Subject: Adapter for programming SOP chips in a DIP programmer

Hello,

Our programming benches write loose 20-lead SOP chips, but the programmers only take DIP parts. We need an adapter that plugs into the programmer and connects each chip lead to its own DIP pin, without solder. We expect to use 20,000 a year.

The chips are to JEDEC MS-013: pitch 1.27 mm, body 12.6 to 13.0 by 7.4 to 7.6 mm, span over the leads 10.0 to 10.65 mm, leads 0.31 to 0.51 mm wide and 0.20 to 0.33 mm thick. The programmer's socket takes pins at 2.54 mm in two rows 7.62 mm apart. A 28-lead version for the same chip family (body 17.9 mm long) will follow, and the tooling for this one must serve it.

The operator has one hand for the adapter. The other holds a suction pen or tweezers and doesn't put them down between chips. Working it should take no more than 15 N, and it must survive a careless full push of 100 N. It should last 10,000 chips, with no more than 50 milliohms through the socket on any lead.

Benches stand side by side, so please keep it within 40 x 30 mm in plan and 30 mm high, pins included. Most work is in room air, but some lots are written in a chamber at -30 to +85 °C.

Our own connector shop, which moulds and stamps, will make it. It has no furnace for hardening metal.

Regards,
Programming services

# The design

**Holding a chip with one hand**

The operator's free hand never leaves the pen, so the adapter has to open, take a chip and grip it with the other hand alone. A hinged lid pressing the chip onto sprung pins is the obvious layout. It needs unlatching, swinging, closing and latching for every chip, and it covers the chip while closed. I choose an open top instead: two fingers press a frame down, the chip drops in, the fingers let go. That is two movements, and the pen always has a clear way in.

With no lid, the contacts themselves must hold the chip down. Each one therefore needs a tip that comes down on top of the lead and draws back far enough to let the lead pass. I also put a fixed arm under the lead, so that it is pinched between two gold faces and the moulding carries none of the grip.

**Twenty leads in a body for twenty-eight**

A body for ten places a side would be 4 x 1.27 = 5.1 mm shorter, but the 28-lead version would need new moulds. I make fourteen places a side, fit ten contacts and close off the empty end with a small divider. The 28-lead chip later uses the same mouldings without the divider.

The board follows: fourteen DIP places at 2.54 mm need 35.6 mm, and the socket above it is 26.8 x 25 mm. In one row at 1.27 mm, 0.8 mm solder holes would leave only 0.47 mm between them. I stagger the tails in rows 7.62 and 10.16 mm from the middle, so holes in a row are 1.74 mm apart, edge to edge. That means two contacts which differ only in where the tail stands. The board is two-layer FR4, with the inner tails to be routed on top and the outer ones underneath. These tracks, which give each lead its own pin, aren't in the model yet and must be drawn before release. The pins are bought ten-way headers, 0.64 mm square with 6 mm free.

**A tip that gets out of the way**

The widest chip's leads end 5.325 mm from the middle. The tip's inner edge is at 4.12 mm as stamped, so it must move out by more than 1.2 mm, and rise as it goes. I root the contact's spring far outboard, at 11.7 mm, and low down. The tip then lies about 7.6 mm inboard of the root and 7 mm above it, and a swing of 10.3 degrees carries it some 1.4 mm out and 1.2 mm up. Its inner edge ends near 5.5 mm, clear of the widest lead by 0.15 to 0.2 mm.

The frame makes that swing with a cam under each rail, pushing upright levers outward. A straight ramp would still be bending the contacts at the very end, so any scatter in the stop height would go into their strain. My cam is an arc of 3.7 mm radius. Its face starts about 55 degrees from the vertical and ends about 2 degrees from it, so the tip opens early and then hardly moves. The stroke is 3 mm. Fins between the levers, about 0.75 mm wide with rounded lower edges, keep neighbours from touching.

Beryllium copper would be the first choice for the contact, but the usual soft strip needs age-hardening after blanking and the shop has no furnace. I use spring-temper phosphor bronze strip, 0.3 mm thick, which springs back from about 0.5% strain. To stay below that, the spring is an arch and a reversed bow, 0.36 to 0.44 mm wide, and bends along its whole length. I estimate 0.44% fully open, or 0.0044 x 110,000 = about 480 MPa, and 0.23 to 0.30 N on each lead. Both are still to be tested. At rest each tip is held up 0.2 mm by a sill in the seat, so all tips start level.

**Guiding and returning the frame**

Four coil springs in the corners lift the frame. They are of 0.3 mm music wire, 3 mm across, with 10 to 12 working coils, which gives 0.34 to 0.41 N/mm. Fitted at 10 mm from a free length of 11.6, the four hold the frame up with 2.2 to 2.6 N. At the bottom they push back with 6.3 to 7.5 N, and wire stress is 8 x 1.9 x 2.7 / (π x 0.3³) = 480 MPa, which is low for music wire.

Two hooked legs keep the frame on. They could guide it too, but they are only 0.85 mm thick and must flex at assembly. Four separate ribs do the guiding, engaged over 8 mm in the base and seat with 0.08 mm of play a side.

At the lower stop the frame's corners land on the base, about 12.5 mm² each, so 100 N gives 2 MPa. Each rail spans 17.8 mm. With 50 N spread along it, the 4.6 x 1.5 mm top strip alone would see 50 x 17.8 / 8 / 1.7 = 65 MPa. The cam below it more than makes up for the relief cut for the lever heads. The board carries each side's 50 N in to the pins. Between the holes of a pin row it sees 50 x (10.2 - 3.8) / (16 x 1.6² / 6) = 47 MPa, which is little for FR4.

**Guiding the chip**

Two fences, 7.6 mm apart at the foot, centre the body. The comb's teeth start 5.4 mm from the middle, just outside the longest leads, and lean back as a lead-in. Lengthwise, sloping posts steer the end leads and the divider stops the body's other end. A nominal chip has about 0.15 mm of play toward the posts and 0.07 mm toward the divider.

**Making it and putting it together**

Base, seat, divider and frame are injection moulded in PPS with 40% glass. It withstands soldering and takes up almost no water, so 0.45 mm slots keep their width. Most tall walls along the pull have 0.5 degrees of draft. Slots open along the pull, and the frame needs slides only for its legs. The 400,000 contacts a year justify a progressive die. They are flat blanks without bends, then gold plated, and every arm is wider than the strip is thick.

Base and seat must be two pieces, because the seat's body stands over the inner ends of the contacts, which go in from above. The order is:

1. Press the contacts into the base.
2. Hold the levers open with a comb, press in the seat and let go.
3. Press in the divider, stand the springs in their pockets and snap on the frame.
4. Solder the headers to the board. This comes before the socket, which covers their joints. They rise 0.9 mm and the base's deck stands at 1.6.
5. Insert the socket's tails and solder them from below.

**Against the brief**

- Chip and programmer fit: the pins meet the programmer's grid, but at 0.64 mm square they are thicker than DIP leads, which are at most about 0.56 by 0.36 mm. The buyer has yet to say whether the socket takes them; if not, thinner pins are needed. The chip's limits are to be tested: the widest body has no play at the foot of the fences, the longest body with the widest leads keeps only 0.07 mm of end play, and the tips land about 5.0 mm from the middle, right at the end of the shortest leads. That last limit is missed: a 7.4 mm body can sit (7.6 - 7.4) / 2 = 0.1 mm off centre, and its shortest leads can then end at 4.9 mm, short of the tips. The contact, the seat's sills and the frame's cam must be reworked for a longer swing, so that tips and support arms meet the leads further in and the tips open wider, with less than 0.5% strain even when only one rail is pushed. The shape has to be worked out and may cost grip on the leads or a harder push; MS-013 also allows feet only 0.4 mm long, so it must be checked that the tips don't land on the bend of the widest leads. The fences and the divider need more room too, as the moulding tolerance of 0.1 mm can use up the chip's play.
- 28-lead version from the same tooling: met, with fourteen places a side in mouldings and board.
- One hand: met, press and let go.
- 15 N to open: to be tested. I estimate about 10 N with the levers and friction.
- 100 N: met by calculation when both rails are pushed, with 65 MPa in a rail where this PPS breaks at about 190. All of it on one rail would double the rail's stress to about 130 MPa and pull the far row of pins upward with 100 x (10.2 - 3.8) / 7.6 = 84 N. Both are to be tested, but ten pins in a DIP socket seldom hold 84 N, so the board needs rests on the programmer's housing, which the model lacks. The contacts already fail such a push, at 0.52% strain against 0.5%.
- 10,000 chips: to be tested. Neither the spring's fatigue nor the wear of the gold is proven.
- 50 milliohms: to be tested. The support arm is 0.12 µΩm x 8 mm / (0.45 x 0.3 mm²) = 7 milliohms. Anchor and tail add a few more, and the gold faces come on top.
- 40 x 30 x 30 mm: met, at 35.6 x 25.7 x 26.6 mm.
- -30 to +85 °C: not shown yet. The materials suit -40 to +105 °C, but the grip that the bronze loses by relaxing at +85 °C has to be worked out from the strip's data and tested.

Weak spots, all still open, of which the new spring and cam have to cure the first two:

- With the frame pushed sideways, the open tips clear the widest chip by only about 0.05 mm. If its body is narrow, the chip can also sit 5.4 - 5.325 = 0.075 mm off centre, and then a tip can touch a lead on its way in.
- Pressed on one rail only, the contacts reach an estimated 0.52% strain, slightly past their limit.
- The hooks must spring 0.35 mm at assembly. On a rigid root a leg would see 1.5 x 0.35 x 0.85 / 4.3² = 2.4% strain. I count on the frame's ends giving too, which I estimate brings it to 1.1%, or 1.45% at the worst tolerance, while this PPS breaks at about 1.7%. That give must be worked out, and the legs made longer or thinner if it falls short. This needs a trial before the mould is finished.

I haven't yet put the longer swing into the model that follows. It changes the contact, the seat and the frame, so I hold back the model's release until it is in, along with the board's tracks and rests and the extra room for the chip.

design.py (build123d, millimetres) builds the pieces and their assembly, and ends with product, the parts list, where each made piece names the folder of its shop programs. Its other words: bodies: what moves as one, the first standing still; joins: how the copies of a body hold; joints: a tree, each at 0 in the pose drawn; flexible: thin and springy; stops: copies that meet at the end of a range; followers: pushed along until they touch; springs: their two ends; order: each copy with the way it comes from, and how far; show: about six seconds of the product at work; limbs: a latch, tab or flap that bends as part of its piece; yearly: how many are made in a year; spec: the ratings, loads, sizes and flows of such a product.

FILE: design.py
"""Open-top SOP to DIP programming adapter: a 28-place body fitted with 20 contacts."""
from build123d import *


# Heights count from the board's top face; sizes named _X and _Y count from the socket's middle.
PITCH, PLACES, EMPTY = 1.27, 14, 4  # JEDEC MS-013; places a side, and those without a contact
DIP_PITCH, DIP_ROWS = 2.54, 7.62  # JEDEC MS-001
DRAFT, PRESS = 0.5, 0.2  # degrees; interference across crush ribs and barbs, twice the moulding tolerance
LENGTH, WIDTH, CORNER, WINDOW_X = 26.8, 25, 1, 8.9

BOARD_L, BOARD_W, BOARD_T, DIP_HOLE, TAIL_HOLE = 35.6, 25.7, 1.6, 1, 0.8
PIN, PIN_SEAT, PIN_FREE, PIN_L, STRIP = 0.64, 0.6, 6, 11, 2.5  # pin headers with short solder tails

BASE_Z, BASE_TOP, RIB_Y, NOSE_W, SLOT_W = 1.6, 5.1, 12.2, 0.6, 0.45
FOOT_Y = 4.65  # the feet clear the headers' solder joints
FLOOR_Z, SLOT_Y, FLOOR_Y = 2.5, 2.8, 11.5  # floor of the contact slots
CATCH_X, CATCH_Z = 12.45, 3.8  # ledge for the frame's hooks
PEG_D, PEG_L, PEG_X, PEG_RECESS, CRUSH_W = 2, 3, 7.6, 1, 0.2  # the seat's pegs

SEAT_X, SEAT_Y, SEAT_TOP = 10.85, 4.1, 11.3
CHANNEL_W, CHANNEL_Z, WELL_L = 3, 7.9, 9.8
COMB_Y, COMB_BACK, COMB_FOOT, COMB_TOP = 5.4, 6.8, 8.4, 13.1  # takes the MS-013 lead span of 10.0 to 10.65
TOOTH_FRONT, TOOTH_BACK, TOOTH_KNEE = 5.65, 6.55, 12.3
LEAD_Z = SEAT_TOP  # the leads' feet lie level with the ledges
SILL_Y, SILL_Z = 4.6, 11.2  # sill in each slot's inner end, on which the tip rests
LEAD_ROOM = 0.35  # from an end lead's middle to the post; MS-013 leads are 0.31 to 0.51 wide
POST_X, POST_T, POST_BACK, POST_Y, POST_END, POST_KNEE, POST_TOP = 9.25, 0.55, 9.95, 4.05, 7, 11.7, 13.4
FENCE_Y, FENCE_L, FENCE_TOP = 3.8, 13, 11.8  # the fences centre the MS-013 body, 7.4 to 7.6 wide
DOWEL_D, DOWEL_L, DOWEL_Y = 1, 2, 2.7  # the divider's pegs
PINHOLE_D, PINHOLE_X, PINHOLE_Y = 0.6, 7.6, 3.2
MARK, BLADE_MARK_X, BLADE_MARK_Y, PIN_MARK_X = 0.1, 3.9, 3.5, 8.7  # ejector marks
DIVIDER_X, DIVIDER_T, DIVIDER_Y, DIVIDER_TOP = -4.95, 1.6, 5.15, 13.1
DIVIDER_LEAN = 20  # degrees; its lead-in steers the MS-013 AC body, 12.6 to 13.0 long
BODY_ROOM = 6.47  # from the chip's middle to the divider's upright stop face
SADDLE_Y, SADDLE_Z, STEP_Y, STEP_H = 1.55, 12.4, 3.75, 0.15

FRAME_Z, FRAME_TOP, RAIL_Z, BRIDGE_Z = 8.1, 16.5, 15, 10.4
OPENING_X, OPENING_Y = 11.05, 7.85
NOTCH_LOW, NOTCH_HIGH, NOTCH_FLARE = 2.4, 4.7, 28  # half widths at the inner face; degrees
GROOVE_W, GROOVE_Z, DIMPLE_X, DIMPLE_D = 2.4, 10, 12.4, 1.2
HOLE_D, HOLE_DEPTH, HOLE_X, HOLE_Y = 2.5, 2, 11.5, 10.55
CAM_Y, CAM_Z, CAM_NOSE, CAM_ROOT, CAM_R = 9.1, 12.1, 0.6, 2.2, 3.7  # opens early, then nearly dwells
FIN_T, FIN_W, FIN_Z, FIN_REACH = 0.75, 1, 11.5, 11.6
RELIEF_Y, RELIEF_Z = 12.05, 15.6  # room under the rail for the levers' heads
LEG_W, LEG_X, LEG_Z, LEG_R, HOOK = 6.4, 12.55, 3.2, 0.6, 0.35  # the hook reaches HOOK under its ledge
GUIDE_X, GUIDE_BACK, GUIDE_Y, GUIDE_T, GUIDE_W = 10.1, 11.9, 5.55, 1.15, 2.2  # the frame's four guide ribs, engaged over 8
GUIDE_PLAY, LIP_T, END_T = 0.08, 0.8, 1.1  # play a side, 0.11 with the draft; the seat's lips and end walls
STROKE = FRAME_Z - BASE_TOP

SPRING_D, SPRING_WIRE, SPRING_X, SPRING_Y, POCKET_D = 3, 0.3, 11.1, 10.3, 3.2
SPRING_Z, SPRING_FITTED, SPRING_FREE, SPRING_COILS = 2.1, 10, 11.6, 12

CONTACT_T, ANCHOR_Y, ANCHOR_TOP, SHOULDER_Z = 0.3, 12.25, 3.3, 3.9
TAIL_ROWS, TAIL_W, TAIL_L, SHANK_W = (7.62, 10.16), 0.45, 3, 0.8
LOOP_Y, LOOP_Z, LOOP_W, ROOT_W, ARCH_R, ARCH_ANGLE = 11.7, 6.7, 0.36, 0.44, 0.9, 150  # the contact's spring
SLANT_L, BOW_R, BOW_W = 2.6, 1.4, 0.43  # its inner bow, wider for an even stress
ANVIL_Y, ANVIL_W, ARM_W = 4.75, 0.6, 0.45  # the support arm's head carries the lead; a punch's width behind the tip
ROCKER_Z, LEVER_Y, LEVER_Z, LEVER_R = 8.8, 10.2, 11.95, 0.35
# The contact is drawn as stamped, its tip PRELOAD into the sill, which lifts it elastically. Opening swings the tip up and out
# over the anvil; it comes back on top of the lead and pinches it with 0.23 to 0.30 N
PRELOAD = 0.2
TIP_Y, TIP_W, TIP_Z = 4.12, 0.33, SILL_Z - PRELOAD
HOOK_UNDER, HOOK_OVER = [(4.55, 11.45), (5.15, 11.85), (5.6, 11.85)], [(6.1, 11.9), (5.8, 12.3), (5.05, 12.3), (4.2, 11.65)]
ROCKER_UNDER = [(8.9, 8), (10.2, 8.7), (11.4, 9)]
ROCKER_OVER = [(10.3, 9.45), (8.85, 8.7), (6.6, 9.55)]
OPEN_ANGLE = 10.3  # how far the cam swings a jaw at the lower stop

SIDES, WAYS = (-1, 1), PLACES - EMPTY
ON_FLOOR = (Align.CENTER, Align.CENTER, Align.MIN)
LEVEL = PIN_FREE + STRIP + BOARD_T
STEPS = [k - (PLACES - 1) / 2 for k in range(PLACES)]
TAILS = [(step * PITCH, side * TAIL_ROWS[k % 2]) for side in SIDES for k, step in enumerate(STEPS)]
DIP_PINS = [(step * DIP_PITCH, side * DIP_ROWS / 2) for side in SIDES for step in STEPS]
SPRINGS = [(i * SPRING_X, j * SPRING_Y) for i in SIDES for j in SIDES]


def plan():
    """Outline of base and frame; the bevelled corner marks pin 1."""
    with BuildSketch() as sketch:
        Rectangle(LENGTH, WIDTH)
        index, *others = sketch.vertices().sort_by(lambda v: v.X + v.Y)
        fillet(others, CORNER)
        chamfer(sketch.vertices().sort_by_distance(index)[0], CORNER)
    return sketch.sketch


def symmetric(*half):
    """Corners of an outline, from those of its right half."""
    return [*half, *[(-u, v) for u, v in reversed(half)]]


def ribbed_peg(hole_d, length):
    """A peg that clears its hole and grips it by four crush ribs."""
    core, crest = hole_d / 2 - 0.05, (hole_d + PRESS) / 2
    with BuildPart() as peg:
        Cylinder(core, length, align=ON_FLOOR)
        chamfer(peg.edges().sort_by(Axis.Z)[0], 0.15)
        with BuildSketch(Plane.XZ, Plane.YZ):
            Polygon(symmetric((core - 0.1, 0.2), (crest, 0.7), (crest, length)), align=None)
        extrude(amount=CRUSH_W / 2, both=True)
    return peg.part


def make_base():
    deck, top, height = Plane.XY.offset(BASE_Z), Plane.XY.offset(BASE_TOP), BASE_TOP - BASE_Z
    with BuildPart() as noses:  # the ribs' narrower ends
        with BuildSketch(deck), GridLocations(PITCH, 0, PLACES - 1, 1):
            Rectangle(NOSE_W, 2 * RIB_Y)
        extrude(amount=height, taper=DRAFT)
        fillet(noses.edges().filter_by(Axis.X).group_by(Axis.Z)[-1], 0.25)
    with BuildPart() as base:
        with BuildSketch(deck):
            add(plan())
        extrude(amount=height, taper=DRAFT)
        with BuildSketch(Plane.YZ):  # the ribs stand back between the corner blocks
            Polygon((FLOOR_Y, BASE_Z), (WIDTH, BASE_Z), (WIDTH, BASE_TOP), (FLOOR_Y - 0.1, BASE_TOP), align=None)
            mirror(about=Plane.YZ)
        extrude(amount=WINDOW_X, both=True, mode=Mode.SUBTRACT)
        add(noses.part)
        with BuildSketch():  # four feet
            add(plan())
            Rectangle(2 * WINDOW_X, WIDTH, mode=Mode.SUBTRACT)
            Rectangle(LENGTH, 2 * FOOT_Y, mode=Mode.SUBTRACT)
        extrude(amount=BASE_Z)
        with BuildSketch(Plane.XZ):  # channels for the frame's legs; the hooks run under a ledge
            Polygon((CATCH_X - 0.6, BASE_Z), (LENGTH, BASE_Z), (LENGTH, BASE_TOP), (CATCH_X - LEG_R, BASE_TOP), (CATCH_X, BASE_TOP - 0.9),
                    (CATCH_X, CATCH_Z), (CATCH_X - 0.6, CATCH_Z), align=None)
            mirror(about=Plane.YZ)
        extrude(amount=LEG_W / 2 + 0.3, both=True, mode=Mode.SUBTRACT)
        with BuildSketch(deck) as ways:  # the guide ribs bear on the inboard walls only
            with Locations((GUIDE_X - GUIDE_PLAY, GUIDE_Y - GUIDE_PLAY)):
                Rectangle(GUIDE_BACK - GUIDE_X + 0.3, GUIDE_W + 0.3, align=Align.MIN)
            mirror(about=Plane.YZ)
            mirror(about=Plane.XZ)
        for depth in (height, -BASE_Z):
            extrude(ways.sketch, depth, dir=(0, 0, 1), taper=-DRAFT, mode=Mode.SUBTRACT)
        with BuildSketch(Plane.XY.offset(FLOOR_Z)), GridLocations(PITCH, SLOT_Y + RIB_Y, PLACES, 2):  # contact slots
            Rectangle(SLOT_W, RIB_Y - SLOT_Y)
        extrude(amount=BASE_TOP - FLOOR_Z, taper=-DRAFT, mode=Mode.SUBTRACT)
        with Locations(*TAILS):  # holes that the contacts' barbs bite into
            Box(CONTACT_T + 0.1, SHANK_W, FLOOR_Z, align=ON_FLOOR, mode=Mode.SUBTRACT)
        with BuildSketch(deck):
            Rectangle(WELL_L, CHANNEL_W)
        extrude(amount=height, taper=DRAFT, mode=Mode.SUBTRACT)
        with Locations(top), Locations(*SPRINGS):
            Hole(POCKET_D / 2, BASE_TOP - SPRING_Z)
        with Locations(-deck.location), GridLocations(2 * PEG_X, 0, 2, 1):
            CounterBoreHole(PEG_D / 2, PEG_D / 2 + 0.5, PEG_RECESS)
    return base.part


def make_seat():
    foot, top = Plane.XY.offset(BASE_TOP), Plane.XY.offset(SEAT_TOP)
    stop, lip = STEPS[-1] * PITCH + LEAD_ROOM, GUIDE_Y + GUIDE_T + GUIDE_PLAY
    with BuildPart() as comb:
        with BuildSketch(Plane.XZ):  # posts; their sloping faces steer the end leads
            Polygon((stop, SEAT_TOP), (POST_BACK, SEAT_TOP), (POST_X + POST_T, POST_TOP), (POST_X, POST_TOP), (stop + 0.01, POST_KNEE), align=None)
            mirror(about=Plane.YZ)
        extrude(amount=-POST_END)
        with BuildSketch(Plane.YZ):
            Polygon((POST_Y, SEAT_TOP), (POST_END, SEAT_TOP), (POST_END - 0.1, POST_TOP), (POST_Y + 0.1, POST_TOP), align=None)
        extrude(amount=SEAT_X, both=True, mode=Mode.INTERSECT)
        with BuildSketch(Plane.YZ):  # shelf
            Polygon((FENCE_Y, COMB_FOOT), (SEAT_Y, COMB_FOOT), (COMB_BACK, SEAT_TOP - 1), (COMB_BACK, SEAT_TOP), (FENCE_Y, SEAT_TOP), align=None)
        extrude(amount=POST_X, both=True)
        with BuildSketch(Plane.YZ):  # teeth with a lead-in
            Polygon((COMB_Y, SEAT_TOP), (COMB_BACK, SEAT_TOP), (TOOTH_BACK, COMB_TOP), (TOOTH_FRONT, COMB_TOP), (COMB_Y + 0.02, TOOTH_KNEE), align=None)
        extrude(amount=STEPS[-1] * PITCH, both=True)
        with BuildSketch(Plane.XZ.offset(-COMB_BACK)), GridLocations(PITCH, 0, PLACES, 1):  # slots, flared below to pass over the contacts
            Polygon(symmetric((SLOT_W / 2 + 0.1, COMB_FOOT), (SLOT_W / 2, SEAT_TOP), (SLOT_W / 2 + 0.02, COMB_TOP)), align=None)
        extrude(amount=COMB_BACK - SILL_Y, mode=Mode.SUBTRACT)
        with Locations((0, (SEAT_Y + SILL_Y) / 2, SILL_Z)), GridLocations(PITCH, 0, PLACES, 1):  # they run on over the sills
            Box(SLOT_W, SILL_Y - SEAT_Y, SEAT_TOP - SILL_Z, align=ON_FLOOR, mode=Mode.SUBTRACT)
        with BuildSketch(Plane.YZ):  # fence between the chip's body and its leads
            Polygon((FENCE_Y, SEAT_TOP), (SEAT_Y, SEAT_TOP), (SEAT_Y - 0.02, FENCE_TOP), (FENCE_Y + 0.07, FENCE_TOP), align=None)
        extrude(amount=FENCE_L / 2, both=True)
        mirror(about=Plane.XZ)
    with BuildPart() as seat:
        with BuildSketch(foot):
            Rectangle(2 * SEAT_X, 2 * SEAT_Y)
        extrude(amount=SEAT_TOP - BASE_TOP)
        draft(seat.faces().filter_by(Axis.Z, reverse=True), top, -DRAFT)
        chamfer(seat.edges().filter_by(Axis.X).group_by(Axis.Z)[0], 0.4)  # leads in between the contact rows
        with BuildSketch(top), PolarLocations(0, 2, 90):  # end walls, with lips outside the frame's guide ribs
            Polygon(symmetric((lip + LIP_T, POST_BACK - END_T), (lip + LIP_T, SEAT_X), (lip, SEAT_X), (lip, POST_BACK)), align=None)
        extrude(amount=BASE_TOP - SEAT_TOP, taper=DRAFT)
        add(comb.part)
        with BuildSketch(Plane.YZ), Locations((0, CHANNEL_Z)):  # channel for tweezers
            Trapezoid(CHANNEL_W, SEAT_TOP - CHANNEL_Z, 90 + DRAFT, align=(Align.CENTER, Align.MIN))
        extrude(amount=SEAT_X, both=True, mode=Mode.SUBTRACT)
        with BuildSketch(Plane.XY.offset(CHANNEL_Z)):
            Rectangle(WELL_L, CHANNEL_W - 0.1)
        extrude(amount=BASE_TOP - CHANNEL_Z, taper=DRAFT, mode=Mode.SUBTRACT)
        with Locations((0, 0, SEAT_TOP)):
            with GridLocations(PINHOLE_X, 2 * PINHOLE_Y, 3, 2):
                Hole(PINHOLE_D / 2, 2 * PINHOLE_D)
            with Locations((DIVIDER_X, 0)), GridLocations(0, 2 * DOWEL_Y, 1, 2):
                Hole(DOWEL_D / 2, DOWEL_L + 0.3)
            with GridLocations(2 * BLADE_MARK_X, 2 * BLADE_MARK_Y, 2, 2):
                Box(2, 0.5, 2 * MARK, mode=Mode.SUBTRACT)
        with Locations((0, 0, CHANNEL_Z)), GridLocations(2 * PIN_MARK_X, 0, 2, 1):
            Hole(1, MARK)
        with Locations(foot.offset(-PEG_L)), GridLocations(2 * PEG_X, 0, 2, 1):
            add(ribbed_peg(PEG_D, PEG_L))
    return seat.part


def make_divider():
    tongue, low, over = CHANNEL_W / 2 - 0.1, SEAT_TOP - 1.5, FENCE_TOP + 0.1
    with BuildPart() as divider:
        with BuildSketch(Plane.YZ):  # a straight bar with a saddle; its arms reach over the fences
            Polygon(symmetric((FENCE_Y - 0.1, SEAT_TOP), (FENCE_Y - 0.1, over), (DIVIDER_Y, over),
                              (DIVIDER_Y, DIVIDER_TOP), (SADDLE_Y, DIVIDER_TOP), (SADDLE_Y, SADDLE_Z)), align=None)
            with Locations((STEP_Y, DIVIDER_TOP)):  # step on the far arm
                Rectangle(DIVIDER_Y - STEP_Y, STEP_H, align=Align.MIN)
        extrude(amount=DIVIDER_T / 2, both=True)
        draft(divider.faces().sort_by(Axis.X)[-1], Plane.XY.offset(DIVIDER_TOP), DIVIDER_LEAN)
        split(bisect_by=Plane.YZ.offset(EMPTY * PITCH / 2 - BODY_ROOM - DIVIDER_X), keep=Keep.BOTTOM)  # stop face under the lead-in
        with Locations((0, 0, low)):  # tongue in the channel
            Box(DIVIDER_T, 2 * tongue, SEAT_TOP - low, align=ON_FLOOR)
        with Locations((0, 0, SEAT_TOP - DOWEL_L)), GridLocations(0, 2 * DOWEL_Y, 1, 2):
            add(ribbed_peg(DOWEL_D, DOWEL_L))
        with BuildSketch(Plane.XY.offset(SADDLE_Z)):
            Circle(DIMPLE_D / 2)
            Circle(DIMPLE_D / 4, mode=Mode.SUBTRACT)
        extrude(amount=-3 * MARK, mode=Mode.SUBTRACT)
        with Locations((0, 0, SADDLE_Z)):
            Hole(DIMPLE_D / 2, 2 * MARK)
    return divider.part


def make_frame():
    under, end = Plane.XY.offset(FRAME_Z), LENGTH / 2
    with BuildPart() as cam:
        with BuildSketch(Plane.XZ.offset(-FIN_REACH)) as fins:  # fins keep the levers apart through the whole stroke
            with Locations((0, FIN_Z)), GridLocations(PITCH, 0, PLACES - 1, 1):
                Trapezoid(FIN_T, RELIEF_Z - FIN_Z, 90 + DRAFT, align=(Align.CENTER, Align.MIN))
            fillet(fins.vertices().group_by(Axis.Y)[0], 0.3)
        extrude(amount=FIN_REACH - CAM_Y)
        with BuildSketch(Plane.YZ):
            Polygon((CAM_Y + FIN_W, FIN_Z), (FIN_REACH, FIN_Z), (FIN_REACH, RAIL_Z - 1.2), align=None)
        extrude(amount=WINDOW_X, both=True, mode=Mode.SUBTRACT)
        with BuildSketch(Plane.YZ):
            with BuildLine():
                face = RadiusArc((CAM_Y + CAM_NOSE, CAM_Z), (CAM_Y + CAM_ROOT, RAIL_Z), -CAM_R)
                Polyline(face @ 1, (CAM_Y - 0.1, RAIL_Z), (CAM_Y, CAM_Z), face @ 0)
            make_face()
        extrude(amount=WINDOW_X, both=True)
    with BuildPart() as leg:
        with BuildSketch(Plane.XZ):
            with BuildLine():  # tapered, with a round root
                root = RadiusArc((LEG_X - LEG_R, FRAME_Z), (LEG_X, FRAME_Z - LEG_R), LEG_R)
                Polyline(root @ 1, (LEG_X + 0.05, CATCH_Z), (CATCH_X - HOOK, CATCH_Z), (CATCH_X - HOOK, CATCH_Z - 0.15),
                         (CATCH_X, LEG_Z), (end - 0.05, LEG_Z), (end, FRAME_Z), root @ 0)
            make_face()
        extrude(amount=LEG_W / 2, both=True)
        draft(leg.faces().filter_by(Axis.Y), under, -DRAFT)
    with BuildPart() as guides:  # they run in the seat's lips above and in the base below
        with BuildSketch(under), Locations((GUIDE_X, GUIDE_Y)):
            Rectangle(GUIDE_BACK - GUIDE_X, GUIDE_T, align=Align.MIN)
        extrude(amount=SEAT_TOP - FRAME_Z, taper=DRAFT)
        with BuildSketch(under), Locations((GUIDE_BACK, GUIDE_Y)):
            Rectangle(GUIDE_BACK - GUIDE_X, GUIDE_T, align=(Align.MAX, Align.MIN))
            Rectangle(GUIDE_BACK - OPENING_X, GUIDE_W, align=(Align.MAX, Align.MIN))
        extrude(amount=LEG_Z - FRAME_Z, taper=DRAFT)
        chamfer(guides.edges().group_by(Axis.Z)[0], 0.1)
        mirror(about=Plane.XZ)
    with BuildPart() as notch:  # flares outward, for tweezers
        inner = Plane.YZ.offset(OPENING_X)
        with BuildSketch(inner):
            Polygon((-NOTCH_LOW, BRIDGE_Z), (NOTCH_LOW, BRIDGE_Z), (NOTCH_HIGH, FRAME_TOP), (-NOTCH_HIGH, FRAME_TOP), align=None)
        extrude(amount=end - OPENING_X, both=True)
        flanks = notch.faces().sort_by(Axis.Y)
        draft([flanks[0], flanks[-1]], inner, -NOTCH_FLARE)
    with BuildPart() as frame:
        with BuildSketch(under):
            add(plan())
        extrude(amount=FRAME_TOP - FRAME_Z, taper=DRAFT)
        fillet(frame.edges().group_by(Axis.Z)[-1], 0.15)
        with BuildSketch(Plane.YZ):  # rounder edges under the fingers
            with Locations((0, FRAME_TOP - 0.4)):
                Rectangle(LENGTH, 1, align=(Align.CENTER, Align.MIN))
            with Locations((0, FRAME_TOP - 0.5)):
                SlotOverall(WIDTH, 1.1, mode=Mode.SUBTRACT)
        extrude(amount=WINDOW_X, both=True, mode=Mode.SUBTRACT)
        with BuildSketch(Plane.XY.offset(FRAME_TOP)):
            Rectangle(2 * OPENING_X, 2 * OPENING_Y)
        extrude(amount=FRAME_Z - FRAME_TOP, taper=DRAFT, mode=Mode.SUBTRACT)
        with BuildSketch(under):  # side windows
            Rectangle(2 * WINDOW_X, 2 * WIDTH)
        extrude(amount=RAIL_Z - FRAME_Z, taper=DRAFT, mode=Mode.SUBTRACT)
        with BuildSketch(Plane.YZ):
            Polygon((CAM_Y + CAM_ROOT, RAIL_Z), (RELIEF_Y, RAIL_Z), (RELIEF_Y - 0.4, RELIEF_Z), (CAM_Y + CAM_ROOT + 0.05, RELIEF_Z), align=None)
            mirror(about=Plane.YZ)
        extrude(amount=WINDOW_X - 0.2, both=True, mode=Mode.SUBTRACT)
        with PolarLocations(0, 2):
            add(notch.part, mode=Mode.SUBTRACT)
            add([cam.part, leg.part, guides.part])
        with Locations((0, 0, GROOVE_Z)):
            Box(LENGTH, GROOVE_W, 1, align=ON_FLOOR, mode=Mode.SUBTRACT)
        with BuildSketch(Plane.XY.offset(GROOVE_Z)), GridLocations(2 * DIMPLE_X, 0, 2, 1):
            Circle(DIMPLE_D / 2)
            Circle(DIMPLE_D / 4, mode=Mode.SUBTRACT)
        extrude(amount=-MARK, mode=Mode.SUBTRACT)
        with Locations((0, 0, FRAME_TOP)), GridLocations(2 * HOLE_X, 2 * HOLE_Y, 2, 2):
            Hole(HOLE_D / 2, HOLE_DEPTH)
        with BuildSketch(under), Locations(*SPRINGS):
            Circle(POCKET_D / 2)
        extrude(amount=SPRING_Z + SPRING_FITTED - FRAME_Z, taper=DRAFT, mode=Mode.SUBTRACT)
    return frame.part


def make_contact(tail_y):
    with BuildLine():  # middle line of the spring
        upright = Line((LOOP_Y, ANCHOR_TOP), (LOOP_Y, LOOP_Z))
        arch = JernArc(upright @ 1, upright % 1, ARCH_R, ARCH_ANGLE)
        slant = Line(arch @ 1, arch @ 1 + (arch % 1) * SLANT_L)
        bow = JernArc(slant @ 1, slant % 1, BOW_R, -ARCH_ANGLE)
    neck = bow @ 1
    inside, outside = neck.X - BOW_W / 2, neck.X + BOW_W / 2
    with BuildSketch() as rocker:  # hooked tip inboard, lever outboard
        Polygon((TIP_Y, TIP_Z), (TIP_Y + TIP_W, TIP_Z), *HOOK_UNDER, (inside, ROCKER_Z), (inside, neck.Y), (outside, neck.Y), (outside, ROCKER_Z),
                *ROCKER_UNDER, (LEVER_Y + LEVER_R, LEVER_Z), (LEVER_Y - LEVER_R, LEVER_Z), *ROCKER_OVER, *HOOK_OVER, align=None)
        fillet(rocker.vertices().sort_by_distance((outside, ROCKER_Z))[0], 0.5)
        with Locations((LEVER_Y, LEVER_Z)):
            Circle(LEVER_R)
    with BuildPart() as contact:
        with BuildSketch(Plane.YZ) as blank:
            trace(arch, LOOP_W)
            trace(bow, BOW_W)
            for low, high, width in ((upright @ 0, upright @ 1, ROOT_W), (slant @ 1, slant @ 0, BOW_W)):  # both legs taper toward the arch
                across = (high - low).normalized().rotate(Axis.Z, 90) / 2
                Polygon(low - across * width, high - across * LOOP_W, high + across * LOOP_W, low + across * width, align=None)
            add(rocker.sketch)
            # Anchor, hooked over the edge of the slot's floor; a comb presses it in by the shoulders at its two ends
            Polygon((SLOT_Y + 0.1, FLOOR_Z), (FLOOR_Y + 0.15, FLOOR_Z), (FLOOR_Y + 0.15, BASE_Z), (ANCHOR_Y, BASE_Z), (ANCHOR_Y, SHOULDER_Z),
                    (LOOP_Y, SHOULDER_Z), (LOOP_Y, ANCHOR_TOP), (SLOT_Y + 0.1, ANCHOR_TOP), align=None)
            with Locations((ANVIL_Y, 0)):  # support arm with its anvil
                Polygon((0, FLOOR_Z), (ARM_W, FLOOR_Z), (ARM_W, LEAD_Z - 1.2), (ANVIL_W, LEAD_Z - 0.25), (ANVIL_W, LEAD_Z), (0, LEAD_Z), align=None)
            with Locations((tail_y, 0)):  # pointed solder tail
                Polygon(symmetric((0.14, -TAIL_L), (TAIL_W / 2, 0.5 - TAIL_L), (TAIL_W / 2, FLOOR_Z)), align=None)
            fillet(blank.vertices().sort_by_distance((LOOP_Y - LOOP_W, ANCHOR_TOP))[0], 1.1)
            fillet(blank.vertices() - blank.edges().filter_by(GeomType.LINE, reverse=True).vertices(), CONTACT_T / 2)
            with Locations((tail_y, BASE_Z)):  # barbed shank
                Polygon(symmetric((TAIL_W / 2, -0.4), ((SHANK_W + PRESS) / 2, 0.35), (SHANK_W / 2, 0.45), (SHANK_W / 2, FLOOR_Z - BASE_Z)), align=None)
        extrude(amount=CONTACT_T / 2, both=True)
    return contact.part


def make_inner_contact():
    return make_contact(TAIL_ROWS[0])


def make_outer_contact():
    return make_contact(TAIL_ROWS[1])


def make_spring():
    with BuildPart() as spring:
        Cylinder(SPRING_D / 2, SPRING_FITTED, align=ON_FLOOR)
        Hole(SPRING_D / 2 - SPRING_WIRE)
    return spring.part


def make_board():
    with BuildPart() as board:
        Box(BOARD_L, BOARD_W, BOARD_T, align=ON_FLOOR)
        with Locations(*DIP_PINS):
            Hole(DIP_HOLE / 2)
        with Locations(*TAILS):
            Hole(TAIL_HOLE / 2)
    return board.part


def make_header_strip():
    with BuildPart() as strip:
        with BuildSketch(), GridLocations(DIP_PITCH, 0, WAYS, 1):
            RectangleRounded(DIP_PITCH, STRIP, 0.4)
            Rectangle(PIN_SEAT, PIN_SEAT, mode=Mode.SUBTRACT)
        extrude(amount=STRIP)
    return strip.part


def make_header_pin():
    with BuildPart() as pin:
        Box(PIN, PIN, PIN_L, align=ON_FLOOR)
        chamfer(pin.edges().filter_by(Axis.Z, reverse=True), 0.15)
    return pin.part


def fitted(spots):
    """The places that carry a contact and a pin."""
    return [spot for k, spot in enumerate(spots) if k % PLACES >= EMPTY]


def contact_places(row):
    return [Location((x, 0, LEVEL), 0 if y > 0 else 180) for x, y in fitted(TAILS) if abs(y) == row]


if __name__ == "__main__":
    inner, outer, spring, strip, pin = make_inner_contact(), make_outer_contact(), make_spring(), make_header_strip(), make_header_pin()
    assembly = Compound(children=[
        Location((0, 0, LEVEL - BOARD_T)) * make_board(),  # Board-1
        Location((0, 0, LEVEL)) * make_base(),  # Base-1
        Location((0, 0, LEVEL)) * make_seat(),  # Seat-1
        Location((DIVIDER_X, 0, LEVEL)) * make_divider(),  # Divider-1
        Location((0, 0, LEVEL)) * make_frame(),  # Frame-1
        *[place * inner for place in contact_places(TAIL_ROWS[0])],  # Inner contact
        *[place * outer for place in contact_places(TAIL_ROWS[1])],  # Outer contact
        *[Location((x, y, LEVEL + SPRING_Z)) * spring for x, y in SPRINGS],  # Spring
        *[Location((EMPTY * DIP_PITCH / 2, side * DIP_ROWS / 2, PIN_FREE)) * strip for side in SIDES],  # Header strip
        *[Location((x, y, 0)) * pin for x, y in fitted(DIP_PINS)],  # Header pin
    ])

contacts = [f"{kind} contact-{n + 1}" for kind in ("Inner", "Outer") for n in range(WAYS)]
jaws = [f"jaw {n + 1}" for n in range(2 * WAYS)]
springs = [f"Spring-{n + 1}" for n in range(len(SPRINGS))]
pins = [f"Header pin-{n + 1}" for n in range(2 * WAYS)]
places = contact_places(TAIL_ROWS[0]) + contact_places(TAIL_ROWS[1])
HEADER = "pin header 1 x 10, 2.54 pitch, 3 A"
UP, DOWN = [0, 0, 1], [0, 0, -1]


def limbs(name, root, inner_y, corner, swing):
    """One springy arm of every contact: its root as (y, z), and the inner side and outer top corner of its room."""
    return [{"name": f"{name} {n + 1}", "of": c, "box": [[-1, inner_y, root[1]], [1, *corner]], "range": [0, swing],
             "at": list((place * Pos(0, *root)).position), "axis": list(-place.x_axis.direction)}
            for n, (c, place) in enumerate(zip(contacts, places))]


product = {
    "name": "SOP28 to DIP28 programming socket adapter, 20 contacts fitted",
    "yearly": 20000,
    "pieces": {
        "Board": {"folder": "board", "material": "FR4", "finish": "#0b8f48 plastic"},  # green solder mask with tinned pads
        "Base": {"folder": "base", "material": "PPS-GF40", "finish": "black plastic"},
        "Seat": {"folder": "seat", "material": "PPS-GF40", "finish": "black plastic"},
        "Divider": {"folder": "divider", "material": "PPS-GF40", "finish": "black plastic"},
        "Frame": {"folder": "frame", "material": "PPS-GF40", "finish": "black plastic"},
        # Spring-temper CuSn8 strip springs back from 0.5% strain; the fully open spring sees 0.44%.
        "Inner contact": {"folder": "inner_contact", "material": "phosphor bronze", "finish": "gold", "flexible": True},
        "Outer contact": {"folder": "outer_contact", "material": "phosphor bronze", "finish": "gold", "flexible": True},
        "Spring": {"folder": "spring", "material": "spring steel", "finish": "blackened steel"},
        "Header strip": {"bought": HEADER, "material": "PBT-GF30", "finish": "black plastic"},
        "Header pin": {"bought": HEADER, "material": "brass C260", "finish": "gold"},
    },
    "bodies": {"socket": ["Board-1", "Base-1"], "frame": ["Frame-1"]},
    # The frame's hooks snap in once; after that it slides, and they are only its upper stop
    "joins": [["Seat-1", "Base-1", "press"], ["Divider-1", "Seat-1", "press"], ["Frame-1", "Base-1", "snap"],
              *[[c, "Base-1", "press"] for c in contacts], *[[c, "Board-1", "solder"] for c in contacts + pins],
              *[[p, f"Header strip-{n // WAYS + 1}", "press"] for n, p in enumerate(pins)]],
    "joints": [{"name": "push", "type": "slide", "on": "socket", "moves": "frame", "at": [0, 0, LEVEL + FRAME_Z], "axis": DOWN, "range": [0, STROKE]}],
    "stops": [{"joint": "push", "at": at, "between": ["Frame-1", "Base-1"]} for at in (0, STROKE)],
    "limbs": [*limbs("support", (ANVIL_Y + ARM_W / 2, ANCHOR_TOP + 0.2), SILL_Y, (COMB_Y, LEAD_Z + 0.05), 1),
              *limbs("jaw", (LOOP_Y, SHOULDER_Z + 0.05), FENCE_Y, (ANCHOR_Y, COMB_TOP), OPEN_ANGLE)],
    "followers": [{"joint": jaw, "between": [jaw, "Frame-1"], "toward": -1} for jaw in jaws],
    "springs": [{"copy": s, "from": ["socket", [x, y, LEVEL + SPRING_Z]], "to": ["frame", [x, y, LEVEL + SPRING_Z + SPRING_FITTED]]}
                for s, (x, y) in zip(springs, SPRINGS)],
    # A comb holds the levers open while the seat is pressed in; let go, the tips spring onto its sills
    "order": [
        {"group": "socket", "steps": [{"put": ["Base-1"]}, *[{"put": put, "from": UP, "travel": 20} for put in (contacts, ["Seat-1"], ["Divider-1"], springs, ["Frame-1"])]]},
        {"put": ["Board-1"]},
        {"put": ["Header strip-1", *pins[:WAYS]], "from": DOWN, "travel": 10},
        {"put": ["Header strip-2", *pins[WAYS:]], "from": DOWN, "travel": 10},
        {"put": ["@socket"], "from": UP, "travel": 10},
    ],
    "show": [{"move": {"push": at}, "seconds": 1.5} for at in (STROKE, 0, STROKE, 0)],
    "spec": {"size": [BOARD_L, BOARD_W, LEVEL + FRAME_TOP], "grams": 12, "range_c": [-40, 105], "volts": 5,
             "work": [{"drive": "push", "by": "finger", "out": "jaw 1", "travel": OPEN_ANGLE}],  # draws the tip clear of the widest lead span
             "mates": [["Seat-1", "JEDEC MS-013 SOP20"], ["Header strip-1", "JEDEC MS-001 DIP"], ["Header strip-2", "JEDEC MS-001 DIP"]],
             "loads": [{"joint": "push", "newtons": 100}]},  # a hand's full push; opening takes about 10 N
}
